**Background**
A toy maker wants a tabletop coin bank in the shape of a three-reel slot machine, for players of eight and up and for adults who like bar games. The player puts in a coin, pulls a side lever and watches the reels. A win pays coins out. The owner also wants a separate place for coins that are to be saved and never paid out.

The maker moulds plastics and assembles by hand with simple tools. There is no welding equipment, and no moulds that unscrew threads.

**Goals**
- One pull in six to ten wins, on average.
- Each spin lasts at least 1 second. The reels stop one after another from the left, and all stand still within 3 seconds.
- Only a win, or the owner's hand, opens the payout store. Emptying it by hand takes one finger and at most 5 N.
- A win gives light and sound. Play and payout go on when the cells are flat.
- It has the bright, metallic look of a bar machine.

**Constraints**
- Volume: 50,000 a year.
- Size: at most 420 mm high, 280 mm wide with the lever and 185 mm deep, with the lever in any position.
- Mass: at most 2.3 kg with cells.
- Coins: 16 to 31 mm across and up to 3.2 mm thick, for both play and saving.
- Lever: at most 15 N at the grip in a normal pull. It must stand a rough pull of 70 N against the end of its travel.
- It stands loose on a household table and must not tip in a normal pull.
- Supply: two AA cells (IEC R6). They must not drain while the toy stands unused.
- Use: indoors, dry.
- Factory cost: at most 14 euros, packed.

## Design

**1. What the brief asks of the mechanism**

Flat cells must not stop play, so the hand supplies all the energy for spinning, stopping, reading and paying. The lever has two load cases: a normal pull, which must not tip the cabinet, and a rough pull of 70 N.

**2. Stack the works, because depth is short**

The reels sit high, the lever's axle below them and the coin box in front at the bottom. With the axle behind the reels at the same 78 mm spacing, the cabinet would be about 200 mm deep, over the 185 allowed. Stacked, it is 164.5 deep and 380 high.

Two side plates, joined by four 4 mm steel rods, carry the works. They and the coin box are screwed to the fascia, so reels, windows and coin slot share one datum. Once the lever is unscrewed, the housing comes off without disturbing them.

**3. Odds and reel size**

Three reels, each winning on half its stops, give (1/2)³ = 1 in 8. Ten symbols would do, on a reel of only 60 mm, but the rows above and below the centre would then turn 36° away from the player. Sixteen symbols at a 19 mm pitch need a 96 mm reel and turn those rows only 22.5°.

**4. Spin by a spring, not by the hand**

If the lever drove the reels directly, a slow pull would give a slow spin that the player could steer. Instead, a catch on the lever's driver pushes a kicker round by 50° and stretches its spring. A fixed peg then lifts the catch, and the kicker snaps back and flicks all three reels. The spring gives about 0.115 N m × 0.87 rad = 0.1 J, whatever the hand does. The lever travels 56°. About 3° pass before the catch meets the kicker, which leaves some 3° beyond the trip.

**5. One timer for three reels**

Reels left to coast stop in any order. A timer for each reel would take three dampers, which the cost aim does not favour. I use one rocker with three cams of different length, drawn home by the main spring against one bought rotary damper.

- The damper gives 0.1 N m at 20 rpm, or 0.048 N m s/rad. Fitted directly, it would let the rocker home in about a tenth of a second.
- A 14-tooth sector of a 72-tooth gear, on the damper's 12-tooth pinion, multiplies the drag by 6² to 1.7 N m s/rad.
- With 0.46 N m from the spring, the rocker turns at about 15°/s. The first stop lever drops after 17°, or 1.1 s. The others follow at 3.5° steps, about 0.25 s apart.

The damper runs free during the pull, so the hand does not work against it.

**6. Reading a win**

Each reel has a ring of teeth whose gaps are alternately floored and open. The rocker carries three feelers. One floor under any feeler blocks the whole rocker, so no separate linkage has to add up three results. With three open gaps it turns 10° further, moves the latch and closes the switch for light and sound.

**7. Coins in and out**

- The slot is 33 × 4.2 mm and the chute passes 33.5 mm, so a coin that enters cannot wedge below.
- The trapdoor swings 72° and leaves 33 mm for a 31 mm coin. A 32° ramp leads to the tray.
- The latch's seat slopes 15° towards release, so the coins' weight helps a win. The price is that a very full pot can open it.
- A separate lever with a stud in the tray empties the store by hand.
- A slot in the back feeds a closed savings box with its own door.

**8. The pull, and staying upright**

Near the trip the three large tension springs hold back with about 0.82 N m. Over an arm of 116.5 mm that is 7 N. With friction at the catch I estimate 12.5 N.

That force acts 111 mm from the front feet's edge: 12.5 × 0.111 = 1.4 N m. The cabinet's weight resists with an estimated 2.1 N m. For this a toe on the plinth carries each front foot 10 mm forward. With the feet under the plinth itself the weight would resist with only 1.9 N m, and a catch without grease, at 16 N × 0.119 m = 1.9 N m, would just lift the rear ones. A steel bar of 0.5 kg inside the back wall gives 0.77 N m of the 2.1; without it only 1.3 N m would be left, and even a normal pull with a greased catch would tip the cabinet. Suction feet would be lighter, but they let go on grained wood. Flat bar, sawn and drilled, is cheap weight.

**9. The rough pull**

- The 10 mm steel rod bends at the hub's mouth: 70 N × 103 mm / 98 mm³ = 73 MPa.
- The driver meets a ledge on the right plate at a radius of 26.4 mm: 8,160 N mm / 26.4 = 309 N on 14 mm², or 22 MPa.

The driver is glass-filled nylon and the right plate, in which it turns and stops, glass-filled PBT. Nothing turns in the left plate, so that stays in cheaper ABS. The rod leans out 9°, which gives fingers 21 mm beside the cabinet and makes it 252 mm wide.

**10. Making**

- Fascia, housing, header, boxes, doors, collar and left plate: moulded ABS, with 1° of draft on the cabinet's outside. The fascia is chrome plated; a slide from above forms its deck and coin slot.
- Reels: ABS, parted at mid-rim, where the printed strip hides the seam.
- Rocker, stop levers, catch, latch, release and damper rotor: moulded acetal, for sliding.
- Kicker, driver and trip crank: moulded glass-filled nylon. Right plate: moulded glass-filled PBT.
- Dome and buttons: moulded polycarbonate. Tokens: polystyrene.
- Window pane: die-cut from 1 mm clear polycarbonate sheet.
- Hub: die-cast zinc, its rod socket reamed; chrome plated.
- Rods, axle and hinge pin: cold formed. Springs: coiled. Contacts: blanked bronze. Circuit board: etched FR4.
- Panels and reel strips: die-cut card, which costs less than decorated mouldings.
- Bought: damper, microswitch, speaker, LED, ball knob, feet, cells, clips, washers, the trapdoor's arm pin and 27 thread-forming screws. The screws form their own threads, so no mould has to unscrew.

**11. Assembly**

1. Glue the strips round the reels, starting at the rib. Nest rocker, crank and rotor in the kicker. Fit catch and spring to the driver, and grease the journal and the catch.
2. Build up the left plate: switch, two rods, main axle, rocker group, damper, driver, right plate, clips and the three large springs.
3. Add reels and stop levers on their rods, then the stop springs.
4. Fit trapdoor, latch and release to the coin box.
5. Clip the buttons into the fascia. Screw in the coin box, then the reel unit.
6. Fit dome and board to the header, and speaker, savings box, ballast and contacts to the housing. Solder the wires and close the case.
7. Press the lever's rod into the hub and screw on the ball. Fit collar and lever, feet, pane, panels, cells and doors. Test with tokens.

**12. Check against the brief**

- Odds: 1 in 8 against the 6 to 10 asked, if all stops come up equally often. Kick and timer are the same at each pull, so that has to be shown by counting wins over a long run.
- Spin and order: to be tested; estimated stops at 1.15, 1.4 and 1.7 s. Now and then, perhaps 1.5 times in 100, a reel may rest on a tooth's tip until the next pull; the ring's tips or the stop lever's nose must be made sharper to end that.
- Opens only on a win or by hand: missed with a very full pot. Above roughly 250 to 300 g the door may open by itself. The latch's seat needs a slope too flat for the steel pin to slide off, to be found by test with a full pot; a win then has more friction to beat. One clear pane closes the three windows: through open ones, with the lever partly pulled, a finger could turn the reels to a win.
- Emptying by hand, 5 N: missed. It starts near 4 N and ends near 7 N. A lighter release could be tripped by fingers fetching coins. Latch and release need softer springs, pressed further at rest, to keep the whole push under 5 N; they have to be worked out with the flatter seat and tried with a full pot, whose friction there adds to the push. The model below still lacks the flatter seat and the softer springs, and both hold up its release.
- Light and sound: to be tested with the programmed controller. Play without cells: met, since nothing in play or payout is electrical.
- Metallic look: met by the chrome on fascia, hub and rod.
- Size: met, 380 high, 252 wide, and 166 deep at worst with the lever down, against 420, 280 and 185.
- Mass: to be weighed; estimated 2.07 kg.
- Coins: met at both slots, the chute and the trapdoor, with at least 33 mm for 31 and slots of 4.2 mm for 3.2.
- Pull of 15 N: to be tested; 12.5 N estimated. With no grease on the catch it could reach 16 N, which is too much. The grease must therefore be shown to last over repeated pulls; if it doesn't, the catch needs an acetal with PTFE in it. Early in the stroke the lever feels light; stiffer springs would use up the tipping margin.
- Tipping: to be tested; 1.4 against 2.1 N m. With a dry catch it is 16 N × 0.111 m = 1.8 N m, which the toes leave room for.
- Rough pull of 70 N: to be tested; rod and end stop are worked out above, the hub's key and the right plate's screws are not and must be before release.
- Cells at rest: met by the limit set for the board. A bank left standing on a win draws the controller's sleep current until the next pull, so the board is specified to sleep on at most 1 µA: 0.001 mA × 8,760 h = 9 mAh a year, out of some 2,000.
- Cost: not costed. Whether it keeps to 14 euros needs quotes for parts and packing at 50,000 a year, and a timed assembly. One damper, card panels, an ABS left plate, and one door, rod and small spring used in several places serve it.

Two more points stay open. The tray's lip is only about 2.5 mm high, and I expect some 6 coins in 100 to slide over it, more from a full pot; the fascia needs a higher lip. The trapdoor stays open after a win, so a coin put in before the next pull comes straight back. Either the latch must shut the door once the coins are out, or the buyer has to agree to that free game; I have yet to ask.

design.py (build123d, millimetres) builds the pieces and their assembly, and ends with product, the parts list, where each made piece names the folder of its shop programs. Its other words: bodies: what moves as one, the first standing still; joins: how the copies of a body hold; joints: a tree, each at 0 in the pose drawn; stops: copies that meet at the end of a range; couples: gears, screws, belts and cables; followers: pushed along until they touch; springs: their two ends; cables: drawn only; order: each copy with the way it comes from, and how far; show: about six seconds of the product at work; pushed: stays until it is moved on; in_place: wound, tied or threaded where it sits; yearly: how many are made in a year; spec: the ratings, loads, sizes and flows of such a product; turn: leaves its place by turning. Part 1 of 3:

FILE: design.py
"""Slot machine coin bank. The cabinet parts at y = 0. Points of the mechanism are (y, z), and its angles turn the way the lever is pulled."""
import math
from itertools import pairwise

from build123d import *


def polar(r, angle, about=(0, 0)):
    return about[0] + r * math.cos(math.radians(angle)), about[1] + r * math.sin(math.radians(angle))


def less(p, q):
    return p[0] - q[0], p[1] - q[1]


def bearing(p, q):
    return math.degrees(math.atan2(q[1] - p[1], q[0] - p[0]))


def tan(angle):
    return math.tan(math.radians(angle))


# Cabinet. Rectangles are (left, right, bottom, top).
WALL, DRAFT, FINE, PLAY, SEAM = 2.4, 1, 0.6, 0.2, 0.3  # FINE: the draft of hidden faces
HALF, FASCIA_TOP, CROWN, HEIGHT, ARCH_R, SHOULDER_R, FOOT_R, EDGE_R = 103, 293.5, 359, 380, 235, 12, 5, 1.4
BACK, RIM_Y, HEADER_Y, UPPER_Y, BAND_Y, LOWER_Y, PLINTH_Y, SCOOP_Y = 112, -9, -20, -18, -46, -42.5, -41.5, -51  # depths
FRAME = -99.5, 99.5, 20, 292
UPPER, LOWER, SUNK, CARD = (-92, 92, 243, 286), (-92, 92, 40, 104), 1.5, 0.5
SIDES, HEADER_RIM, SEAT = ((-89, -54.5, 160, 231), (63.5, 89, 160, 231)), (4, 1.6), 0.6
PANE, PANE_T = (-53, 62, 160, 231), 1  # one pane closes the three windows
FIELD_HALF, FIELD_TOP, FIELD_LEAN = 92, 238, 5
BAND_LOW, BAND_TOP, GRAIN, GRAIN_Z, GRAIN_PITCH = 108, 131.5, (189, 18), 120.5, 3.4
LEDGE_SLOPE, LEDGE_RUN, DECK, DECK_H, PAD_H = 30, 30, (-87, 41, 2, 32), 1, 1.3
BUTTON, BUTTON_H, BUTTON_X, BUTTON_UP, BUTTON_HOLE = (21, 15), 4, -51, 15.5, (17.4, 8.6)
PIP, PIP_D, PIP_TOP = (38.2, -38.5), 5.5, 141  # the domed stud on the deck
ENTRY, ENTRY_H, COIN_SLOT, SLOT_X, SLOT_UP = (45, 96), 7, (33, 4.2), 73, 19.5
PLINTH_TOP, PLINTH_RIBS, MOUTH, THROAT_Y = 30, ((14.2, 3.6), (18.2, 3.6), (26.3, 2.2)), (-36, 46, 6.3, 28), -29.3
WINDOW, WINDOW_IN = (36, 69), (29, 57)
DOME_D, DOME_FLANGE_D, DOME_FOOT, DOME_WALL = 29, 33, 354.2, 1.5
TOKEN_D, TOKEN_T = 20, 1.8
PILOT, PILOT_L, CLEAR, BOSS_D, BOSS_H = 2.3, 17, 3.2, 6.4, 8  # for 2.9 thread-forming screws
FASCIA_GATE_X, HEADER_GATE_X, GATE_NOTCH, NOTCH_DEEP = 0, 20, (14, 8), 3  # both gates lie in the seam under the header
WELLS = [(x, z) for z in (46, 262, 312) for x in (-88, 88)]
SOLE, FOOT_D, FOOT_T, FEET_X, FEET_Y = 0.5, 10, 1, (-90, 90), (-44.5, 101)  # SOLE: the cabinet's lower edge above the table
TOE = 14, 0.33, 12  # width, underside and top at the seam; the toes carry the front feet forward, against tipping

# Back and electrics
DOOR, DOOR_T, BARB, CELL_DOOR_Z, SAVINGS_DOOR_Z, SAVINGS_SLOT_Z = (78, 33), 1.8, 1, 272, 30, 57
SAVINGS, SAVINGS_Y, BOX_WALL, SAVINGS_EARS = (-52, 52, 7.5, 66), 70, 2, [(-58, 40), (58, 40)]
CELL_D, CELL_L, CELL_PITCH, BAY_DEEP = 14.3, 50.3, 15, 15.5  # IEC R6 (AA)
CONTACT, CONTACT_T, TAG = (11, 13), 0.5, (3, 7)
SPEAKER_Z = 322
BALLAST, BALLAST_T, BALLAST_Z, BALLAST_BOSSES = (180, 60), 6, 100, (-82, 82)
BOARD, BOARD_T, BOARD_Z, BOARD_Y, BOARD_HOLES = (44, 28), 1.6, 332, -1.85, [(-17.5, 0), (17.5, 0)]
BOARD_PADS, LED_PITCH = {"CELLS": (10, -11), "GND": (5, -11), "BELL+": (-5, -11), "BELL-": (-10, -11)}, 2.54
LED_UP = 10  # above the board, in the dome

# Reels
PITCH, FIRST_REEL, REEL_R, REEL_W, STOPS = 38, -33, 48, 28, 16
STRIP_R, STRIP_GAP, STRIP_START = REEL_R + 0.03, 1.4, 180 / STOPS  # the strip starts between two symbols
RING_TIP, RING_ROOT, RING_W, RING_PHASE, TIP_ANGLE, TRACK = 40, 33, 7.5, 4, 10.9, -18  # the ring of teeth; TRACK: its middle, from the reel's

# Lever
AXLE, LEVER_R, LEVER_LEAN, STROKE = (57, 119), 118, 9, 56
HUB_D, HUB_X, HUB_L, ROD_X, LEVER_D = 30, 108.5, 19, 118.3, 10
COLLAR_D, COLLAR_X, BALL_D, BALL_FLAT, BALL_M, BALL_THREAD = 47, 102.45, 25, 10, 8, 13.5
NECK_D, KEY_AF, KEY_X, JOURNAL_D, LEVER_SCREW_X, LEVER_HOLE, LEVER_PILOT = 16, 13, (87, 98.8), 21, 125, 3.8, 13
ROD_FOOT, ROD_KNURL, SOCKET_D, SOCKET_DRILL, BALL_PITCH = 3, 10, 9.97, 9.7, 1.25  # ROD_FOOT: from the hub's axis

# Mechanism
ROD_D, RUN_D, LAND, FLAT, BLADE = 4, 4.25, 7, 3, 4
ROD_HEAD, ROD_END, GROOVE_D, CLIP_T = (6.5, 1.5), 3, 3.2, 0.6  # DIN 6799 3.2
REEL_AXIS, STOP_ROD, SPRING_ROD = (40, 195), (93, 86), (45, 45)
LEFT_X, RIGHT_X, PLATE_T, TAB_OUT, TAB_Z = -72, 63, 2.5, 9, (66, 222)
AXLE_SUNK = 3  # the main axle's end, behind the left plate's inner face
ROTOR_X, LUG_X, CRANK_X, CHEEK_X, RATCHET_X, DRIVER_X = -61.5, -57.5, 40, 48.7, 53.4, 58.2
KICKER_REST, KICK, BAR, FINGER = 63, 50, (14, 26.5), (((18, 0), 3.6), ((41.7, 0), 1.8))
ROCKER_REST, WIN, FEELER_R, FEELER_L, TUBE_D, PLUG_AF, PLUG_L = 146.8, 10, 62, 21.5, 16, 10, 10
CAM_R, CAM_START, CAM_ENDS, CAM_LIFT = 26.8, 165, (187, 190.5, 194), 3.1
NOSE_DEEP, STOP_HUB, STOP_LIFT = 6.6, -12, 5.5
STEP, RATCHET_R, CATCH_AT, CATCH_NOSE, CATCH_TAIL, CATCH_T = 198, (18.6, 22), polar(29, 153), polar(20.2, 191), polar(44, 153), 3.8
HEEL_ANGLE, SEAT_R, STUD_D, STOP_R, STOP_ARC, TRIP_R, TRIP_ARC = 106, 9, 6, (24.3, 28.5), (62, 128), (42, 45), (207, 227)
MODULE, SECTOR_Z, SECTOR_TEETH, PINION_Z, SHIFT, BACKLASH, DAMPER_ANGLE = 1, 72, 14, 12, 0.375, 0.2, 200
LOBE_R, LOBE_RISE, LOBE_ANGLES, ROLLER_AT = 40, 3.6, (272.5, 280, 286), (7.4, 13.4)  # ROLLER_AT: its top when pressed, from between the switch's screws; it closes at 14.5 +-0.8
FORKS, WIRE_D = [(40, 80), (40, 140), (18, 205)], 1.2
MAIN_EYE, STOP_EYE, EYE_R, EYE_D = polar(26, -30, AXLE), (86, 100), 3, 2.2
LEVER_EYE, LEVER_ELBOW = polar(math.dist(MAIN_EYE, SPRING_ROD), 52, SPRING_ROD), polar(34, -15)  # the lever's spring pulls on a longer arm than the kicker's

# Coin box, trapdoor and latch
BOX, BOX_BACK, RAMP_FOOT, RAMP_SLOPE = (-26, 35, 3.8, 103), 7, (-18, 4.9), 32
CHUTE_X, CHUTE_FALL, CHUTE_BACK, CHUTE_NECK, HOOD_X = 90, (112, 84), -26, 131, (-11, 52)  # the chute passes whatever the slot does
BOX_EARS = [(-34, 50), (-34, 96), (56, 86)]
HINGE, PIN_D, DOOR_SLOPE, DOOR_SWING, ARM_R, ARM_ANGLE = (3, 70), 3, 12, 72, 10, 186
LATCH_AXIS, LATCH_SWING, LATCH_HUB, LUG, LATCH_SPRING_UP = (-8, 100), 21, 9, polar(48.5, 202.3), 15
LATCH_CAM = (0, 0), (2.8, 2.4), (7.5, 22), (13, 46), (19, DOOR_SWING)  # angles of latch and door; the first span is the seat, which slopes 15 degrees
LATCH_FOOT, LATCH_PEG = polar(52, 264), polar(20, 318.5)
RELEASE_STUD, RELEASE_X, RELEASE_D = (-23, 21), 28.5, 4
RELEASE_AXIS, RELEASE_SWING, RELEASE_TIP, RELEASE_PAD = (-20, 9.5), 26, (-0.8, 45), (0, 15)

# Springs (wire, outside, active coils, free length, fitted length)
MAIN_SPRING = 0.9, 8, 32, 44, math.dist(MAIN_EYE, SPRING_ROD) - EYE_R - ROD_D / 2
RETURN_SPRING = 0.7, 7, 50, 47, MAIN_SPRING[4]
STOP_SPRING = 0.5, 5.6, 48, 38, math.dist(STOP_EYE, SPRING_ROD) - EYE_R - ROD_D / 2
CATCH_SPRING = 0.4, 5, 11, 19, 13.5
CELL_SPRING = 0.5, 5.8, 4, 10, 6

# Bought units, to their catalogue sizes
SWITCH_HX = -8.6  # lever's hinge along x
SWITCH_HY = 7.6  # lever's hinge above the mounting holes
SWITCH_REACH = 16  # lever's length from its hinge
SWITCH_LIFT = 12.5  # lever's slope at rest
SWITCH_WIDE = 3.6  # lever width
SWITCH_ROLLER = 4.8  # roller diameter, 0 for a plain lever
SWITCH_RISE = 3.4  # roller's axis above the lever
SWITCH_L = 19.8  # case length
SWITCH_H = 10.2  # case height
SWITCH_T = 6.4  # case thickness
SWITCH_BELOW = 2.9  # mounting holes above the case's foot
SWITCH_PITCH = 9.5  # between the mounting holes
SWITCH_HOLE = 2.35  # mounting hole
SWITCH_PX = -2.5  # plunger from the middle, along x
SWITCH_PD = 2  # plunger diameter
SWITCH_TX = [-8, 0.8, 8]  # terminals along x
SWITCH_TERM_W = 3.2  # terminal width
SWITCH_TERM_L = 6.4  # terminal length
SWITCH_TERM_T = 0.5  # terminal thickness
SWITCH_EYE = 1.6  # hole in the terminal, 0 for none
DAMPER_D, DAMPER_H, DAMPER_EARS, DAMPER_FLANGE, PINION_W = 25, 11, 40, 2, 5  # body, between its screw holes, flange, gear
SPEAKER_D = 36  # outside diameter
SPEAKER_H = 5.5  # depth over all
SPEAKER_RIM = 2.4  # width of the gasket on the rim
SPEAKER_RIM_H = 0.7  # gasket thickness
SPEAKER_TRAY = 3  # basket depth, rim to floor
SPEAKER_FLOOR = 29  # diameter of the basket's floor
SPEAKER_CUP = 16  # magnet cup diameter
SPEAKER_VENT = 3  # vents in the floor

REEL_X = [FIRST_REEL + k * PITCH for k in range(3)]
TRACK_X = [x + TRACK for x in REEL_X]
BUTTONS = [(BUTTON_X + k * PITCH, BUTTON_UP) for k in range(3)]
BUFFER_ROD = polar(-4.4, KICKER_REST + 90, polar(34, KICKER_REST, AXLE))
TIE_RODS = REEL_AXIS, STOP_ROD, SPRING_ROD, BUFFER_ROD
SWITCH_AT = AXLE[0] + ROLLER_AT[0], AXLE[1] - LOBE_R - ROLLER_AT[1]
SWITCH_SCREWS = [(SWITCH_AT[0] + way * SWITCH_PITCH / 2, SWITCH_AT[1]) for way in (-1, 1)]
DAMPER_AT, DAMPER_X = polar(MODULE * (SECTOR_Z + PINION_Z) / 2, DAMPER_ANGLE, AXLE), LEFT_X - PLATE_T - DAMPER_FLANGE
DAMPER_SCREWS = [polar(way * DAMPER_EARS / 2, DAMPER_ANGLE + 90, DAMPER_AT) for way in (-1, 1)]
STUD_X = RATCHET_X - CATCH_T / 2 - PLAY, CRANK_X - FLAT / 2 + LATCH_HUB + PLAY  # the ends of the studs for the catch, and for latch and release
TUBE_X = LUG_X + BLADE / 2 + 0.5, CRANK_X - FLAT / 2
PLATE_SCREWS = [(x, z) for x in (LEFT_X - TAB_OUT, RIGHT_X + TAB_OUT) for z in TAB_Z]
BOX_FRONT, INSIDE = LOWER_Y + SUNK + WALL + 0.2, BACK - WALL
BAY_L, BAY_FLOOR = CELL_L + CELL_SPRING[4] + 2 * CONTACT_T, BACK - DOOR_T - BAY_DEEP
TAGS = [(way * (BAY_L - CONTACT_T) / 2, CELL_DOOR_Z + up * CELL_PITCH / 2) for way in (-1, 1) for up in (1, -1)]
LEDGE = Plane((0, BAND_Y, BAND_TOP), (1, 0, 0), (0, *polar(1, 90 + LEDGE_SLOPE)))
LEDGE_END = polar(LEDGE_RUN, LEDGE_SLOPE, (BAND_Y, BAND_TOP))
FIELD = Plane((0, LEDGE_END[0] - LEDGE_END[1] * tan(FIELD_LEAN), 0), (1, 0, 0), (0, *polar(1, 180 - FIELD_LEAN)))
RAMP = Plane((0, *RAMP_FOOT), (1, 0, 0), (0, *polar(1, 90 + RAMP_SLOPE)))
CHUTE_RIM = LEDGE.offset(ENTRY_H - WALL - 0.5)
AXLE_L, AXLE_SEAT = RIGHT_X - LEFT_X + AXLE_SUNK, LAND + AXLE_SUNK
TIE_L, HINGE_L = RIGHT_X - LEFT_X + 2 * PLATE_T + PLAY, BOX[1] - BOX[0] + 2 * BOX_WALL - 0.5
DISH, BELLY_Y = (BOX[0] + 0.7, BOX[1] - 0.7, SOLE + WALL + 0.45, MOUTH[2] + 0.8), PLINTH_Y + 1.6
BALLAST_HOLES = [(x, BALLAST_Z) for x in BALLAST_BOSSES]
DOOR_CRANK, SHANK = polar(ARM_R, ARM_ANGLE - DOOR_SLOPE), LEVER_R - ROD_FOOT - BALL_FLAT
SOCKET = Plane((0, 0, ROD_X - HUB_X), (1, 0, 0), (0, *polar(1, LEVER_LEAN)))  # the rod's axis in the hub
SOCKET_CORE = 0, ROD_X - HUB_X + 1.4
CUT, KEEP, BASE, CENTRE = Mode.SUBTRACT, Mode.INTERSECT, (Align.CENTER, Align.CENTER, Align.MIN), [(0, 0)]


def front(y):
    """The plane at y that faces the player; its coordinates are x and z."""
    return Plane.XZ.offset(-y)


def level(z):
    return Plane.XY.offset(z)


def field_y(z):
    return FIELD.origin.Y + z * tan(FIELD_LEAN)


def centred(size, x=0, y=0):
    return x - size[0] / 2, x + size[0] / 2, y - size[1] / 2, y + size[1] / 2


def rect(left, right, bottom, top, r=0, grow=0, mode=Mode.ADD):
    size = right - left + 2 * grow, top - bottom + 2 * grow
    with Locations(((left + right) / 2, (bottom + top) / 2)):
        if r > 0:
            RectangleRounded(*size, r, mode=mode)
        else:
            Rectangle(*size, mode=mode)


def shape(*corners, mode=Mode.ADD):
    clockwise = sum(p[0] * q[1] - p[1] * q[0] for p, q in pairwise([*corners, corners[0]])) < 0
    Polygon(*(corners[::-1] if clockwise else corners), align=None, mode=mode)


def arm(*joints, mode=Mode.ADD):
    """A lever's outline through (centre, radius) joints."""
    for (p, r), (q, s) in pairwise(joints):
        a, b = bearing(p, q), math.degrees(math.acos((r - s) / math.dist(p, q)))
        with BuildLine() as edge:
            ThreePointArc(polar(s, a - b, q), polar(s, a, q), polar(s, a + b, q))
            Line(polar(s, a + b, q), polar(r, a + b, p))
            ThreePointArc(polar(r, a + b, p), polar(-r, a, p), polar(r, a - b, p))
            Line(polar(r, a - b, p), polar(s, a - b, q))
        make_face(edge.edges(), mode=mode)


def sector(r, start, end, *corners):
    """An arc about the origin, closed through the corners."""
    with BuildLine() as edge:
        CenterArc((0, 0), r, start, end - start)
        Polyline(polar(r, end), *corners, polar(r, start))
    make_face(edge.edges())


def bowed(left, right, near, far, bow, far_bow):
    """An outline whose long sides are arcs."""
    with BuildLine() as edge:
        a = ThreePointArc((left, near + bow), ((left + right) / 2, near), (right, near + bow))
        b = ThreePointArc((right, far - far_bow), ((left + right) / 2, far), (left, far - far_bow))
        Line(a @ 1, b @ 0)
        Line(b @ 1, a @ 0)
    make_face(edge.edges())


def teeth(z, shift, count, start):
    """count involute teeth of a gear of z, the first at the angle start; gives the root radius."""
    def involute(r):
        pressure = math.acos(min(1, MODULE * z / 2 * math.cos(math.radians(20)) / r))
        return math.tan(pressure) - pressure

    root, tip = MODULE * (z / 2 + shift - 1.25), MODULE * (z / 2 + shift + 1)
    half = (math.pi / 2 + 2 * shift * tan(20) - BACKLASH / 2 / MODULE) / z + involute(MODULE * z / 2)
    left, right = [[polar(r, way * math.degrees(half - involute(r))) for r in (root - 0.1, (root + tip) / 2, tip)] for way in (1, -1)]
    with BuildSketch(mode=Mode.PRIVATE) as tooth:
        with BuildLine():
            ThreePointArc(*left)
            ThreePointArc(*right)
            Line(left[0], right[0])
            Line(left[2], right[2])
        make_face()
    with PolarLocations(0, count, start, count * 360 / z):
        add(tooth.sketch)
    return root


def spring_seat(x, wide=2.7):
    """A pocket for the end of a small spring that stands at x and points along +x."""
    half = (x - 1, wide + 1.2), (x + 1.5, wide + 1.2), (x + 1.5, wide), (x + 0.07, wide)
    shape(*half, *[(u, -v) for u, v in half[::-1]])


def post(plane, places, d, length, draft=FINE, mode=Mode.ADD):
    """Round posts that stand on the plane and narrow to d at their far end."""
    radii = [d / 2 + abs(length) * tan(draft), d / 2][::1 if length > 0 else -1]
    with Locations(plane.offset(min(length, 0))), Locations(*places):
        if draft:
            Cone(*radii, abs(length), align=BASE, mode=mode)
        else:
            Cylinder(d / 2, abs(length), align=BASE, mode=mode)


def hole(plane, places, d, length):
    post(plane, places, d, length, 0, CUT)


def bore(places, d, *ends, land=LAND):
    """A hole along z that is straight near the parting at z = 0, and drafted from there to its ends."""
    hole(level(-land), places, d, 2 * land)
    for end in ends:
        post(level(end), places, d, math.copysign(land, end) - end, DRAFT, CUT)


def hexagon(z, flats, length, turn=0, draft=FINE, mode=Mode.ADD, keyed=False):
    """keyed: one corner is cut off, so that it fits one way only."""
    with BuildPart() as key:
        with BuildSketch(level(z)):
            RegularPolygon(flats / 2, 6, major_radius=False, rotation=turn)
            if keyed:
                with Locations(Rot(Z=turn)):
                    rect(flats / 2 - 0.3, flats, -flats, flats, mode=CUT)
        extrude(amount=length, taper=draft)
    add(key.part, mode=mode)


def screw_bosses(places, root, end):
    """Bosses along y, with pilot holes from their end."""
    post(front(root), places, BOSS_D, root - end)
    deep = min(abs(end - root) - 0.3, PILOT_L)
    post(front(end), places, PILOT - 2 * deep * tan(FINE), math.copysign(deep, end - root), mode=CUT)


def blade(sketch, z):
    """A plate across the axle, drafted both ways from the parting at y = 0."""
    with BuildPart() as plate:
        with BuildSketch(Plane.YZ):
            thin = BLADE / 2 - 40 * tan(FINE)
            shape((-40, -thin), (0, -BLADE / 2), (40, -thin), (40, thin), (0, BLADE / 2), (-40, thin))
        extrude(amount=80, both=True)
        extrude(sketch, BLADE, both=True, mode=KEEP)
    add(Pos(Z=z) * plate.part)


# ---- Cabinet


def outline(inset, low=None, high=None, r=2.5):
    """The cabinet seen from the front, or the part of it above low or under high."""
    side, shoulder = HALF - inset, CROWN - ARCH_R + math.sqrt((ARCH_R - inset) ** 2 - (HALF - inset) ** 2)
    with BuildSketch() as face:
        with BuildLine():
            ThreePointArc((side, shoulder), (0, CROWN - inset), (-side, shoulder))
            Polyline((-side, shoulder), (-side, SOLE + inset), (side, SOLE + inset), (side, shoulder))
        make_face()
        fillet(face.vertices().group_by(Axis.Y)[-1], SHOULDER_R - inset)
        fillet(face.vertices().group_by(Axis.Y)[0], FOOT_R - inset)
        if low or high:
            rect(-2 * HALF, 2 * HALF, low or -1, high or HEIGHT, mode=KEEP)
            fillet(face.vertices().group_by(Axis.Y)[0 if low else -1], r)
    return face.sketch


def shell(face, depth, r=0):
    """The outline drawn from the parting to y = depth, with its far edge rounded."""
    with BuildPart() as body:
        extrude(front(0) * face, -depth, taper=DRAFT)
        if r:
            fillet(body.faces().sort_by(Axis.Y)[-1 if depth > 0 else 0].edges(), r)
    return body.part


def lip(play=0):
    """The housing's tongue."""
    with BuildPart() as ring:
        with BuildSketch(front(0)):
            add(outline(WALL / 2 + 0.15 - play))
            add(outline(WALL + play), mode=CUT)
            rect(-HALF, HALF, FASCIA_TOP - 5, FASCIA_TOP + 5, grow=-2 * play, mode=CUT)
        extrude(amount=2 + play)
    return ring.part


def gate_notch(x):
    """Room in a rim for the stub of the gate across the seam"""
    with BuildPart() as notch:
        with BuildSketch(front(0)):
            rect(*centred(GATE_NOTCH, x, FASCIA_TOP), r=1)
        extrude(amount=NOTCH_DEEP, taper=5)
    return notch.part


def toe_face(x, inset):
    """A toe of the plinth, seen from the front."""
    with BuildSketch() as face:
        rect(x - TOE[0] / 2, x + TOE[0] / 2, *TOE[1:], grow=-inset)
        if not inset:
            fillet(face.vertices().group_by(Axis.Y)[-1], 3)
    return face.sketch

def side_view(corners, inset):
    with BuildPart() as prism:
        with BuildSketch(Plane.YZ) as face:
            shape(*corners, (20, corners[-1][1]), (20, corners[0][1]))
            if inset:
                offset(amount=-inset, kind=Kind.INTERSECTION)
            else:
                fillet([v for v in face.vertices() if v.X < 0 and 0 < v.Y < FASCIA_TOP], 2)
        extrude(amount=HALF + 5, both=True)
    return prism.part

def fascia_body(inset):
    """The fascia as a solid; inset by the wall, the room behind it."""
    belly = [(BAND_Y, BAND_TOP), (BAND_Y, BAND_LOW), (LOWER_Y, BAND_LOW - 2), (LOWER_Y, PLINTH_TOP + 4), (BELLY_Y, PLINTH_TOP - 1), (BELLY_Y, 0)]
    with BuildPart() as field:
        with BuildSketch(front(RIM_Y)):
            rect(-FIELD_HALF, FIELD_HALF, BAND_TOP, FIELD_TOP, grow=inset - 0.4)
        extrude(amount=20, taper=-5)
        add(side_view([(field_y(FASCIA_TOP), FASCIA_TOP), LEDGE_END, *belly], inset), mode=CUT)
    with BuildPart() as entry:
        with BuildSketch(level(BAND_TOP - 1)):
            bowed(ENTRY[0] + inset, ENTRY[1] - inset, BAND_Y + 0.6 + inset, RIM_Y - 2, 4, 1)
        extrude(amount=35, taper=3)
        split(bisect_by=LEDGE.offset(ENTRY_H - inset), keep=Keep.BOTTOM)
        if not inset:
            chamfer(entry.faces().sort_by(Axis.Z)[-1].edges(), 1.2)
    with BuildPart() as body:
        with BuildSketch(front(0)):
            rect(*FRAME, r=3.5 - inset, grow=-inset)
        extrude(amount=-SCOOP_Y, taper=DRAFT)
        add(side_view([(UPPER_Y, HEIGHT), (UPPER_Y, FIELD_TOP), polar(LEDGE_RUN - 5, LEDGE_SLOPE, belly[0]), *belly], inset), mode=KEEP)
        if not inset:
            fillet([e for e in body.edges() if e.bounding_box().max.Y < UPPER_Y + 1 and (abs(e.center().X) > FIELD_HALF or not FRAME[2] + 1 < e.center().Z < UPPER[3])], EDGE_R)
        add(field.part, mode=CUT)
        add(entry.part)
        for top, y in (FASCIA_TOP, RIM_Y), (PLINTH_TOP, PLINTH_Y):
            add(shell(outline(inset, high=top - inset), y + inset, 0 if inset else EDGE_R))
        for x in FEET_X:
            add(shell(toe_face(x, inset), SCOOP_Y + inset, 0 if inset else EDGE_R))
        for panel, y in (UPPER, UPPER_Y), (LOWER, LOWER_Y):
            with BuildSketch(front(y + SUNK + inset)):
                rect(*panel, r=1.5, grow=PLAY + inset / 4)
            extrude(amount=SUNK + 0.1, taper=-40, mode=CUT)
    return body.part


def window_funnels(grow):
    """The three windows; grown, the walls round them, which follow the reels."""
    up = REEL_AXIS[1] / FIELD.y_dir.Z
    with BuildPart() as funnels:
        for x in REEL_X:
            for plane, size, z in (FIELD.offset(-1 if grow else 0.1), WINDOW, up), (FIELD.offset(-5), (WINDOW_IN[0] + 0.4, WINDOW_IN[1] + 6), up), (front(4), WINDOW_IN, REEL_AXIS[1]):
                with BuildSketch(plane):
                    rect(*centred(size, x, z), r=3 + grow, grow=grow)
            loft(ruled=True)
        if grow:
            hole(Plane.YZ.offset(-HALF), [REEL_AXIS], 2 * REEL_R + 4, 2 * HALF)
    return funnels.part


def tray_mouth(grow):
    """The way from the coin box to the front; grown, the cheeks round it."""
    low, top, flare = (SOLE + 0.85, MOUTH[3] + 0.65 * grow, -0.15) if grow else (*MOUTH[2:], 0.2)
    with BuildPart() as mouth:
        for y, sides, more, r in (SCOOP_Y - 1, MOUTH[:2], flare, 2), (PLINTH_Y, MOUTH[:2], 0, 2), (THROAT_Y, BOX[:2], -0.15, 0.4 + 0.8 * grow):
            with BuildSketch(front(y)):
                rect(sides[0] - grow, sides[1] + grow, low, top, r=r, grow=more)
        loft(ruled=True)
        if grow:
            with BuildSketch(Plane.YZ):  # the cheeks sweep down to the lip
                with BuildLine():
                    sweep = ThreePointArc((PLINTH_Y - 1, PLINTH_TOP + 2), (SCOOP_Y + 2.5, PLINTH_TOP / 2 + 3), (SCOOP_Y, MOUTH[2]))
                    Polyline(sweep @ 1, (SCOOP_Y, 0), (0, 0), (0, PLINTH_TOP + 2), sweep @ 0)
                make_face()
            extrude(amount=HALF, both=True, mode=KEEP)
    return mouth.part


def coin_drop():
    """The way down between the tray's cheeks: no roof stands in it."""
    with BuildPart() as drop:
        with BuildSketch(front(BELLY_Y + WALL)):
            rect(*BOX[:2], MOUTH[3] - 0.5, PLINTH_TOP + 2)
        extrude(amount=BELLY_Y + WALL - THROAT_Y - 1, taper=-FINE)
    return drop.part


def band_field():
    # The round-ended field on the band; its pebble grain is even dimples
    rows = [(row, (GRAIN[0] - 5 - 1.3 * row ** 2) // GRAIN_PITCH) for row in range(-2, 3)]
    dimples = [((k + row % 2 / 2) * GRAIN_PITCH, GRAIN_Z + row * 0.87 * GRAIN_PITCH) for row, count in rows for k in range(-int(count // 2) - row % 2, int(count // 2) + 1)]
    with BuildPart() as field:
        with BuildSketch(front(BAND_Y)):
            with Locations((0, GRAIN_Z)):
                SlotOverall(*GRAIN)
        extrude(amount=0.8, taper=45)
        post(front(BAND_Y - 0.8), dimples, 1.2, -0.3, 60, CUT)
    return field.part


def deck_pip():
    with BuildPart() as pip:
        post(level(BAND_TOP), [PIP], PIP_D, PIP_TOP - BAND_TOP, DRAFT)
        fillet(pip.edges().sort_by(Axis.Z)[-1], 2.5)
    return pip.part


def make_fascia():
    with BuildPart() as room:
        add(fascia_body(WALL))
        add([window_funnels(1.8), tray_mouth(2)], mode=CUT)
    with BuildPart() as fascia:
        add([fascia_body(0), tray_mouth(2), window_funnels(1.8)])
        with BuildSketch(LEDGE):  # deck
            rect(*DECK, r=1)
        extrude(amount=DECK_H, taper=20)
        with BuildSketch(LEDGE.offset(DECK_H)):  # pads under the buttons; their sides slope more
            for at in BUTTONS:
                rect(*centred(BUTTON, *at), r=3, grow=1.8)
        extrude(amount=PAD_H, taper=35)
        with BuildSketch(LEDGE.offset(DECK_H)):  # ribbed pad
            for k in range(9):
                rect(-85 + 0.6 * k, -65.5 - 0.4 * k, 7 + 2.2 * k, 8.4 + 2.2 * k)
        extrude(amount=0.5, taper=35)
        add(deck_pip())
        with BuildSketch(LEDGE.offset(ENTRY_H)):  # rim of the coin slot
            bowed(SLOT_X - 20, SLOT_X + 20, SLOT_UP - 12, SLOT_UP + 6, 4.5, 2)
        extrude(amount=1, taper=40)
        with BuildSketch(front(field_y(160) + 0.5)):  # hood behind it
            bowed(ENTRY[0] + 1.5, FIELD_HALF + 1, 147, 158.5, 0.5, 2.5)
        extrude(amount=2.8, taper=15)
        with BuildSketch(front(PLINTH_Y)):
            for left, right in (2.5 - HALF, MOUTH[0] - 0.5), (MOUTH[1] + 0.5, HALF - 2.5):
                for z, wide in PLINTH_RIBS:
                    rect(left, right, z - wide / 2, z + wide / 2, r=1)
        extrude(amount=0.9, taper=35)
        add(room.part, mode=CUT)
        add([window_funnels(0), tray_mouth(0), coin_drop(), lip(0.15), gate_notch(HEADER_GATE_X)], mode=CUT)
        with BuildSketch(front(THROAT_Y + 0.5)):  # the tray's hollow behind its lip
            rect(*DISH)
        extrude(amount=THROAT_Y - SCOOP_Y - 1.2, taper=FINE, mode=CUT)
        for x, up in BUTTONS:  # holes with an upright back wall
            for plane, more in (LEDGE.offset(-WALL - 0.1), 0), (LEDGE.offset(DECK_H + PAD_H + 0.1), 3):
                with BuildSketch(plane):
                    rect(*centred((BUTTON_HOLE[0] + more / 20, BUTTON_HOLE[1] + more), x, up + more / 2), grow=0.05)
            loft(mode=CUT)
        with BuildSketch(level(BAND_TOP + 8)):  # passes coins to 31 x 3.2
            rect(*centred(COIN_SLOT, SLOT_X, LEDGE.from_local_coords((0, SLOT_UP, ENTRY_H)).Y))
        extrude(amount=17, taper=-FINE, mode=CUT)
        with BuildSketch(FIELD):  # seats of the side panels
            for side in SIDES:
                rect(*side, r=1.5, grow=PLAY)
        extrude(amount=-SEAT, mode=CUT)
        with BuildSketch(FIELD):  # seat of the pane
            rect(*PANE, r=1.5, grow=PLAY)
        extrude(amount=-PANE_T - 0.1, mode=CUT)
        with BuildSketch(LEDGE.offset(ENTRY_H - 0.6)):  # its dished lead-in
            bowed(SLOT_X - 16, SLOT_X + 16, SLOT_UP - 6.5, SLOT_UP + 1.5, 2.5, 0.3)
        extrude(amount=2, taper=-35, mode=CUT)
        long = [p for p in WELLS + PLATE_SCREWS if p[1] < LOWER[3]]  # bosses
        screw_bosses(long, BOX_FRONT - 0.4, 0)
        post(front(LOWER_Y + SUNK), long, 3.4, LOWER_Y + SUNK + PILOT_L + 1.5, mode=CUT)  # cored under the panel
        screw_bosses(WELLS[2:4], UPPER_Y + SUNK + WALL - 0.2, 0)
        screw_bosses(PLATE_SCREWS[1::2], field_y(TAB_Z[1]) + WALL - 0.6, 0)
        screw_bosses(BOX_EARS, BOX_FRONT - 0.4, BOX_FRONT + BOSS_H)
        add(band_field())
    return fascia.part


def header_panel_face(shrink=0):
    return outline(HEADER_RIM[0] + shrink, low=FASCIA_TOP + HEADER_RIM[1] + shrink)


def make_header():
    inside = HEADER_Y + WALL - 0.2
    with BuildPart() as header:
        add(shell(outline(0, low=FASCIA_TOP + SEAM, r=1.5), HEADER_Y, 0.8))
        add([shell(outline(WALL, low=FASCIA_TOP + WALL), HEADER_Y + WALL), lip(0.15), gate_notch(FASCIA_GATE_X)], mode=CUT)
        extrude(front(HEADER_Y) * header_panel_face(), -SEAT, mode=CUT)
        hole(level(DOME_FOOT), CENTRE, DOME_D + 0.4, 10)
        screw_bosses(WELLS[4:], inside, 0)
        screw_bosses([(x, BOARD_Z + z) for x, z in BOARD_HOLES], inside, BOARD_Y)
        for low, high, end in (-7.8, 0.1, 9), (-7.8, 2.4, -10):  # ribs under the dome's flange, tied to the roof in front of it
            with BuildSketch(front(inside)):
                for x in -DOME_D / 2, DOME_D / 2:
                    rect(x - 1, x + 1, DOME_FOOT + low, DOME_FOOT + high)
            extrude(amount=inside - end, taper=FINE)
    return header.part


def cell_bay(grow):
    with BuildPart() as bay:
        with BuildSketch(front(BAY_FLOOR - grow)):
            rect(*centred((BAY_L, 2 * CELL_PITCH), 0, CELL_DOOR_Z), grow=grow)
        extrude(amount=-BAY_DEEP - grow, taper=-FINE)
    return bay.part


def housing_room():
    with BuildPart() as room:
        add(shell(outline(WALL), INSIDE, 0.5))
        post(front(INSIDE), WELLS, 10.6, INSIDE, DRAFT, CUT)
        add(cell_bay(BOX_WALL), mode=CUT)
    return room.part


def make_housing():
    with BuildPart() as housing:
        add(shell(outline(0), BACK, 2.8))
        add(housing_room(), mode=CUT)
        add(lip())
        post(front(BACK), WELLS, 6.8, INSIDE, DRAFT, CUT)
        hole(front(0), WELLS, CLEAR, -WALL)
        with BuildSketch(level(FOOT_T)):  # seats of the rear feet take up the draft of the floor
            for x in FEET_X:
                shape((x - 6.5, 20), (x + 6.5, 20), (x + 5.5, BACK - 4), (x - 5.5, BACK - 4))
        extrude(amount=2)
        for z in CELL_DOOR_Z, SAVINGS_DOOR_Z:
            with BuildSketch(front(BACK)):
                rect(*centred(DOOR, 0, z))
            extrude(amount=WALL, mode=CUT)
            with BuildSketch(front(BACK - DOOR_T)):  # ledges that the door lies on
                for way in -1, 1:
                    rect(*centred((DOOR[0] - 8, 3), 0, z + way * (DOOR[1] / 2 + 0.2)))
            extrude(amount=2.4)
        add(cell_bay(BOX_WALL))
        add(cell_bay(0), mode=CUT)
        with BuildSketch(front(BAY_FLOOR)):  # the contacts' tags pass the floor
            for x, z in TAGS:
                rect(*centred((1, TAG[0] + PLAY), x - math.copysign(0.25, x), z))
        extrude(amount=BOX_WALL, mode=CUT)
        with BuildSketch(front(BACK)):
            rect(*centred(COIN_SLOT, 0, SAVINGS_SLOT_Z), r=1)
        extrude(amount=WALL, mode=CUT)
        screw_bosses(SAVINGS_EARS, INSIDE + 0.6, INSIDE - BOSS_H)
        screw_bosses(BALLAST_HOLES, INSIDE + 1, INSIDE - BALLAST_T + 0.1)
        post(front(INSIDE), [(0, SPEAKER_Z)], SPEAKER_D + 3.2, 3, 0)  # speaker seat and grille
        hole(front(INSIDE - 1), [(0, SPEAKER_Z)], SPEAKER_D + PLAY, 2)
        hole(front(INSIDE), [(0, SPEAKER_Z)], SPEAKER_D - 4.8, 1)
        hole(front(BACK), [polar(4.5 * ring, k * 60 / max(ring, 1), (0, SPEAKER_Z)) for ring in range(4) for k in range(6 * ring or 1)], 3, WALL)
        hole(level(DOME_FOOT), CENTRE, DOME_D + 0.4, 10)
        hole(Plane.YZ.offset(HALF - 5), [AXLE], NECK_D + 4.2, 6)
    return housing.part


def make_door():  # for cells and savings alike
    end = DOOR[0] / 2
    with BuildPart() as door:
        with BuildSketch():
            rect(*centred(DOOR), r=0.5, grow=-PLAY)
            rect(end - 6.5, end, -7, 7, mode=CUT)
        extrude(amount=-DOOR_T)
        with BuildSketch(Plane.XZ):  # press latch: a U spring with a barb
            with Locations((end, 0)):
                shape((-7.6, 0), (-7.6, -DOOR_T), (-6.4, -12), (-2.4, -12), (-1.1, -6.5), (BARB, -WALL - 0.75), (BARB, -WALL - 0.25), (-0.3, -WALL - 0.25), (-0.4, 1.5), (-1.5, 1.5), (-1.8, -4), (-3.3, -10.9), (-5.4, -10.9), (-6.5, 0))
        extrude(amount=6, both=True)
        for y in -9, 9:  # tabs
            with BuildSketch(Plane.XZ.offset(y)):
                with Locations((-end, 0)):
                    shape((3, -DOOR_T), (2.6, -WALL - 1.7), (-2.5, -WALL - 1.7), (-2.5, -WALL - 0.5), (0.4, -WALL - 0.2), (0.4, -DOOR_T))
            extrude(amount=3, both=True)
    return door.part


def savings_body(inset):
    with BuildPart() as body:
        with BuildSketch(front(INSIDE)):
            rect(*SAVINGS, r=4 - inset, grow=-inset)
        extrude(amount=INSIDE - SAVINGS_Y - inset, taper=DRAFT)
        fillet(body.faces().sort_by(Axis.Y)[0].edges(), 3 - inset)
    return body.part


def make_savings_box():
    with BuildPart() as box:
        add(savings_body(0))
        with BuildSketch(front(INSIDE - BOSS_H)):
            arm(*[(ear, 4.5) for ear in SAVINGS_EARS])
        extrude(amount=BOX_WALL)
        add(savings_body(BOX_WALL), mode=CUT)
        hole(front(INSIDE - BOSS_H), SAVINGS_EARS, CLEAR, BOX_WALL)
    return box.part


def make_ballast():  # outweighs the pull on the lever
    with BuildPart() as ballast:
        with BuildSketch():
            rect(*centred(BALLAST))
        extrude(amount=BALLAST_T)
        hole(Plane.XY, [(x, 0) for x in BALLAST_BOSSES], BOSS_D + 0.6, BALLAST_T)
    return ballast.part


def dome_body(inset):
    r, top = DOME_D / 2 - inset, HEIGHT - DOME_FOOT - inset
    with BuildPart() as body:
        post(Plane.XY, CENTRE, 2 * r - 2 * (top - r) * tan(DRAFT), top - r, DRAFT)
        with Locations((0, 0, top - r)):
            Sphere(r - (top - r) * tan(DRAFT), arc_size1=0, align=BASE)
    return body.part


def make_dome():
    with BuildPart() as dome:
        add(dome_body(0))
        post(Plane.XY, CENTRE, DOME_FLANGE_D, DOME_WALL, 0)
        add(dome_body(DOME_WALL), mode=CUT)
    return dome.part


def make_button():  # a dummy
    side, leg = BUTTON_HOLE[0] / 2, WALL + DECK_H + PAD_H + PLAY
    with BuildPart() as button:
        with BuildSketch():
            rect(*centred(BUTTON), r=2)
        extrude(amount=BUTTON_H, taper=3)
        fillet(button.faces().sort_by(Axis.Z)[-1].edges(), 1)
        for way in -1, 1:  # barbed legs
            with BuildSketch(Plane.XZ):
                shape(*[(way * (side + x), z) for x, z in ((-1.15, 0), (0, 0), (0, -leg), (0.45, -leg), (-0.05, -leg - 2), (-1.1, -leg - 2))])
            extrude(amount=BUTTON_HOLE[1] / 2, both=True)
        with BuildSketch():
            rect(1.15 - side, side - 1.15, 1.5 - BUTTON[1] / 2, BUTTON[1] / 2 - 1.5)
        extrude(amount=BUTTON_H - 1.5, taper=DRAFT, mode=CUT)
        with BuildSketch(level(BUTTON_H - 1.5)):  # ribs under the cap, which show through it
            with GridLocations(0, 2, 1, 5):
                Rectangle(2 * side - 3, 1.2)
        extrude(amount=-0.3, taper=45)
    return button.part


def card(size, thick=CARD):
    with BuildPart() as panel:
        with BuildSketch():
            rect(*size, r=1.5)
        extrude(amount=thick)
    return panel.part


def make_upper_panel():
    return card(UPPER)


def make_lower_panel():
    return card(LOWER)


def make_left_panel():
    return card(SIDES[0])


def make_right_panel():
    return card(SIDES[1])


def make_pane():  # keeps fingers off the reels
    return card(PANE, PANE_T)


def make_header_panel():
    with BuildPart() as panel:
        extrude(header_panel_face(PLAY), CARD)
    return panel.part


def make_token():
    with BuildPart() as token:
        post(Plane.XY, CENTRE, TOKEN_D, TOKEN_T, 0)
        chamfer(token.edges().filter_by(GeomType.CIRCLE), 0.2)
        hole(Plane.XY, CENTRE, TOKEN_D - 3, 0.25)
        hole(level(TOKEN_T), CENTRE, TOKEN_D - 3, -0.25)
    return token.part


# ---- Reel unit. Each piece has its pivot on z, and its x and y along the product's y and z.


def make_reel():
    step, web, rim = 360 / STOPS, -REEL_W / 2, 1.5
    half = [(RING_ROOT, 5.2), (RING_TIP, TIP_ANGLE), (RING_TIP, step - TIP_ANGLE), (RING_ROOT, step - 5.2), (RING_ROOT - 1.6, step - 5.5), (RING_ROOT - 1.6, 15), (RING_TIP - 4, step / 2), (RING_ROOT - 1.6, 7.5)]
    with BuildPart() as reel:
        for way in -1, 1:
            post(Plane.XY, CENTRE, 2 * REEL_R - REEL_W * tan(0.7), way * REEL_W / 2, 0.7)
            with BuildSketch():  # the rib that the strip starts at
                with Locations(Rot(Z=STRIP_START)):
                    rect(REEL_R - 1, REEL_R + CARD, -STRIP_GAP / 2, STRIP_GAP / 2, grow=-0.05)
            extrude(amount=way * (REEL_W / 2 - 1), taper=FINE)
        post(level(-web), CENTRE, 2 * (REEL_R - rim) - 0.7, 1.8 - REEL_W, mode=CUT)
        with BuildSketch(level(web)):  # pairs of teeth with a floor between them; the open gaps from pair to pair lie under the sevens and bars, which win in any mix
            with PolarLocations(0, STOPS // 2, RING_PHASE):
                shape(*[polar(r, a) for r, a in half], *[polar(r, -a) for r, a in half[::-1]])
        extrude(amount=-RING_W, taper=FINE)
        post(level(web), CENTRE, 7.4, REEL_W + PLAY)
        post(level(web), CENTRE, 7.8, REEL_W + 2 * PLAY - PITCH)
        bore(CENTRE, RUN_D, -PITCH, PITCH)
    return reel.part


def make_reel_strip():
    with BuildPart() as strip:
        with BuildSketch():
            Circle(STRIP_R + CARD)
            Circle(STRIP_R, mode=CUT)
            rect(0, 2 * REEL_R, -STRIP_GAP / 2, STRIP_GAP / 2, mode=CUT)
        extrude(amount=REEL_W / 2, both=True)
    return strip.part


def side_plate(out):
    """Plate, screw tabs and rod bosses. z = 0 is the inner face."""
    corners = (0, TAB_Z[0] - 10), (38, 36), (53, 36), (102, 80), (102, 112), (90, 158), (48, 205), (0, TAB_Z[1] + 14)
    tabs = [(-AXLE[0], z - AXLE[1]) for z in TAB_Z]
    with BuildPart() as plate:
        with BuildSketch() as face:
            shape(*[less(p, AXLE) for p in corners])
            fillet(face.vertices().filter_by_position(Axis.X, 1 - AXLE[0], BACK), 8)
        extrude(amount=out * PLATE_T)
        with BuildSketch(level(out * PLATE_T)):
            for y, z in tabs:
                shape((y - 0.07, z - 8), (y + 9, z - 8), (y + 9, z - 6), (y + 3.07, z - 6), (y + 3.07, z + 6), (y + 9, z + 6), (y + 9, z + 8), (y - 0.07, z + 8))
        extrude(amount=out * (TAB_OUT + 2), taper=FINE)
        hole(Plane.YZ.offset(-AXLE[0] - 1), [(z, out * TAB_OUT) for y, z in tabs], CLEAR, 5)
        face_x, stack = (RIGHT_X, 2 * PITCH + PITCH + PLAY) if out > 0 else (LEFT_X, 0)
        ends = FIRST_REEL + REEL_W / 2 + PLAY - PITCH + stack, TRACK_X[0] + STOP_HUB - PLAY + stack, face_x - 2 * out, face_x - 2 * out
        for rod, end in zip(TIE_RODS, ends):
            post(Plane.XY, [less(rod, AXLE)], 8, end - face_x)
        bore([less(rod, AXLE) for rod in TIE_RODS], ROD_D + PLAY, -20 * out, land=PLATE_T)
    return plate.part

def make_left_plate():
    high = ROTOR_X - FLAT / 2 - PLAY - LEFT_X
    screws, ears = [[less(p, AXLE) for p in places] for places in (SWITCH_SCREWS, DAMPER_SCREWS)]
    with BuildPart() as plate:
        add(side_plate(-1))
        hole(Plane.XY, [less(DAMPER_AT, AXLE)], DAMPER_D + PLAY, -PLATE_T)
        post(Plane.XY, ears, BOSS_D, 6)
        hole(level(-PLATE_T), ears, PILOT, PLATE_T + 6)
        post(Plane.XY, CENTRE, 8, high)
        post(level(-PLATE_T), CENTRE, 8, -AXLE_SUNK)
        hole(level(-AXLE_SUNK), CENTRE, ROD_D - 0.05, AXLE_SEAT)  # the main axle's knurled end is pressed in; its other end lies in the driver
        post(level(high), CENTRE, ROD_D, LAND - high, 5, CUT)
        post(Plane.XY, screws, 4.8, ROTOR_X - SWITCH_T / 2 - LEFT_X)
        post(level(high), screws, 1.6, -high - 0.5, mode=CUT)
        with BuildSketch():  # forks that grip the wires
            with Locations(*[less(p, AXLE) for p in FORKS]), GridLocations(WIRE_D + 1.4, 0, 2, 1):
                Rectangle(1.6, 4)
        extrude(amount=5, taper=FINE)
    return plate.part


def make_right_plate():
    with BuildPart() as plate:
        add(side_plate(1))
        post(level(PLATE_T), CENTRE, JOURNAL_D + 4, 6)
        post(Plane.XY, CENTRE, JOURNAL_D + 0.1, PLATE_T + 6, mode=CUT)
        for (inner, outer), (start, end), x in (STOP_R, STOP_ARC, DRIVER_X - BLADE / 2 + 0.6), (TRIP_R, TRIP_ARC, RATCHET_X - BLADE / 2):
            with BuildSketch():  # the ledge that ends the stroke both ways, and the peg that trips the catch
                sector(outer, start, end, (0, 0))
                Circle(inner, mode=CUT)
            extrude(amount=x - RIGHT_X, taper=FINE)
    return plate.part


def pin(length):
    """A headed pin with a groove for a clip, length from under its head."""
    with BuildPart() as rod:
        post(Plane.XY, CENTRE, ROD_D, length + ROD_END, 0)
        post(Plane.XY, CENTRE, ROD_HEAD[0], -ROD_HEAD[1], 0)
        chamfer(rod.edges().group_by(Axis.Z)[-1], 0.3)
        with BuildSketch(level(length)):
            Circle(ROD_D)
            Circle(GROOVE_D / 2, mode=CUT)
        extrude(amount=CLIP_T + 0.05, mode=CUT)
    return rod.part


def make_tie_rod():
    return pin(TIE_L)


def make_hinge_pin():
    return pin(HINGE_L)


def make_main_axle():  # its knurled end is drawn plain
    with BuildPart() as axle:
        post(Plane.XY, CENTRE, ROD_D, AXLE_L, 0)
        chamfer(axle.edges().filter_by(GeomType.CIRCLE), 0.3)
    return axle.part


def make_stop_lever():
    reel, eye = less(REEL_AXIS, STOP_ROD), less(STOP_EYE, STOP_ROD)
    toe, top = less(polar(CAM_R + 1.5 - CAM_LIFT, 0, AXLE), STOP_ROD), polar(RING_TIP + 10, RING_PHASE, reel)
    nose, tips = polar(RING_TIP - NOSE_DEEP, RING_PHASE, reel), [polar(RING_TIP, RING_PHASE + way * TIP_ANGLE, reel) for way in (-1, 1)]
    with BuildPart() as lever:
        with BuildSketch() as face:
            low, high = [polar(math.dist(nose, tip) + 1.5, bearing(nose, tip), nose) for tip in tips]
            shape(nose, low, polar(3, RING_PHASE - 90, top), polar(3, RING_PHASE + 90, top), high)  # a wedge, so that it slides off a tooth's tip
            fillet(face.vertices().sort_by(Axis.X)[0], 0.6)
            arm(((0, 0), 5.5), (top, 3.5))
            arm((toe, 1.5), ((-1, toe[1]), 4))
            arm((eye, EYE_R), ((-1, eye[1] + 5), 3.5))
        extrude(amount=FLAT / 2, both=True)
        post(level(FLAT / 2), CENTRE, 7.4, STOP_HUB + PITCH - PLAY - FLAT / 2)
        post(level(-FLAT / 2), CENTRE, 7.6, STOP_HUB + FLAT / 2)
        bore(CENTRE, RUN_D, -PITCH, PITCH)
        hole(level(-FLAT), [eye], EYE_D, 2 * FLAT)
    return lever.part


def make_rocker():  # its feeler arms lie along x
    with BuildPart() as rocker:
        post(level(TUBE_X[0]), CENTRE, TUBE_D, TUBE_X[1] - TUBE_X[0], 0)
        for x, end in zip(TRACK_X, CAM_ENDS):
            with BuildSketch(mode=Mode.PRIVATE) as face:
                arm(((0, 0), 7), ((44, 1), 4.5), ((FEELER_R - 1.5, 0), 3.2))
                shape((FEELER_R - 1.7, 0), (FEELER_R - 1.2, -FEELER_L), (FEELER_R + 1, -FEELER_L), (FEELER_R + 1.7, 0))
                sector(CAM_R, CAM_START, end, polar(CAM_R - 5.3, end + 16), polar(5, 270), polar(5, 90))  # the cam holds a stop lever up
            blade(face.sketch, x)
        for x, way in zip(TUBE_X, (1, -1)):
            hexagon(x, PLUG_AF - 0.08, way * (TUBE_X[1] - TUBE_X[0]) / 2, mode=CUT, keyed=True)
    return rocker.part


def spring_arm(turn=0):
    """A crooked arm that keeps clear of the spring in its eye; gives the eye's place."""
    eye = polar(math.dist(AXLE, MAIN_EYE), bearing(AXLE, MAIN_EYE) + turn)
    arm(((0, 0), 4.5), (polar(25, turn - 8), 3.5), (eye, EYE_R))
    return eye


def make_trip_crank():
    with BuildPart() as crank:
        with BuildSketch():
            Circle(TUBE_D / 2)
            arm(((0, 0), 7), (polar(-8, bearing((0, 0), LUG) - 18, LUG), 3), (LUG, 2.5))
            eye = spring_arm()
            with Locations(Rot(Z=KICKER_REST + WIN)):  # the dog that the kicker's bar pushes
                shape((0, BLADE / 2), (BAR[1] - 2, BLADE / 2), (BAR[1] - 2, 6), (-3, 12))
        extrude(amount=FLAT / 2, both=True)
        hexagon(-FLAT / 2, PLUG_AF, -PLUG_L, ROCKER_REST, keyed=True)
        post(level(FLAT / 2), CENTRE, 9, CHEEK_X - CRANK_X - (BLADE + FLAT) / 2 - PLAY)
        bore(CENTRE, RUN_D, -20)
        hole(level(-FLAT), [eye], EYE_D, 2 * FLAT)
    return crank.part


def make_damper_rotor():  # its sector turns the damper, which brakes the rocker's way home and runs free in the pull
    step = 360 / SECTOR_Z
    first = DAMPER_ANGLE - (SECTOR_TEETH - 4) * step
    with BuildPart() as rotor:
        with BuildSketch():
            Circle(12)
            root = teeth(SECTOR_Z, -SHIFT, SECTOR_TEETH, first)
            sector(root, first - step / 2, first + (SECTOR_TEETH - 0.5) * step, (0, 0))
            ramp, *dwell = LOBE_ANGLES  # the lobe presses the switch in a win, and no further however the rocker overruns
            sector(LOBE_R, *dwell, polar(10, dwell[1] + 25), polar(10, ramp - 25), polar(LOBE_R - LOBE_RISE, ramp))
        extrude(amount=FLAT / 2, both=True)
        post(level(FLAT / 2), CENTRE, PLUG_AF + 1.9, TUBE_X[0] - ROTOR_X - FLAT / 2)
        hexagon(TUBE_X[0] - ROTOR_X, PLUG_AF, PLUG_L, ROCKER_REST, keyed=True)
        bore(CENTRE, RUN_D, 20)
    return rotor.part


def make_kicker():  # its fingers lie along x
    step, joint = STEP - KICKER_REST, ((BAR[1] - 3, 0), 3)
    with BuildPart() as kicker:
        with BuildSketch(level(LUG_X)):
            rect(*BAR, -BLADE / 2, BLADE / 2)
        extrude(amount=CHEEK_X - LUG_X)
        with BuildSketch(mode=Mode.PRIVATE) as finger:
            arm(*FINGER)
        for x in TRACK_X:
            blade(finger.sketch, x)
        with BuildSketch(mode=Mode.PRIVATE) as lug:
            arm(((0, 0), 9), joint)
        blade(lug.sketch, LUG_X)
        with BuildSketch(mode=Mode.PRIVATE) as cheek:
            Circle(6)
            eye, elbow = spring_arm(-KICKER_REST), polar(25, -KICKER_REST - 8)
            arm(((0, 0), 3), joint, (elbow, 3.5))
            shape((0, 0), elbow, joint[0])
        blade(cheek.sketch, CHEEK_X)
        with BuildSketch(mode=Mode.PRIVATE) as ratchet:  # the step that the catch pushes, and the land that it returns on
            Circle(6)
            sector(RATCHET_R[1], step, 180, polar(15, step + 60), polar(5.5, 225), polar(5.5, step - 5), polar(RATCHET_R[0], step - 10), polar(RATCHET_R[0], step))
            fillet(ratchet.vertices().sort_by_distance(polar(RATCHET_R[1], step))[0], 0.5)
        blade(ratchet.sketch, RATCHET_X)
        post(level(CHEEK_X), CENTRE, 12, RATCHET_X - CHEEK_X, 0)
        hole(level(LUG_X - BLADE), CENTRE, PLUG_AF + 2.25, 2 * BLADE)
        hole(level(CHEEK_X - BLADE), CENTRE, RUN_D, 4 * BLADE)
        hole(level(CHEEK_X - BLADE), [eye], EYE_D, 2 * BLADE)
    return kicker.part
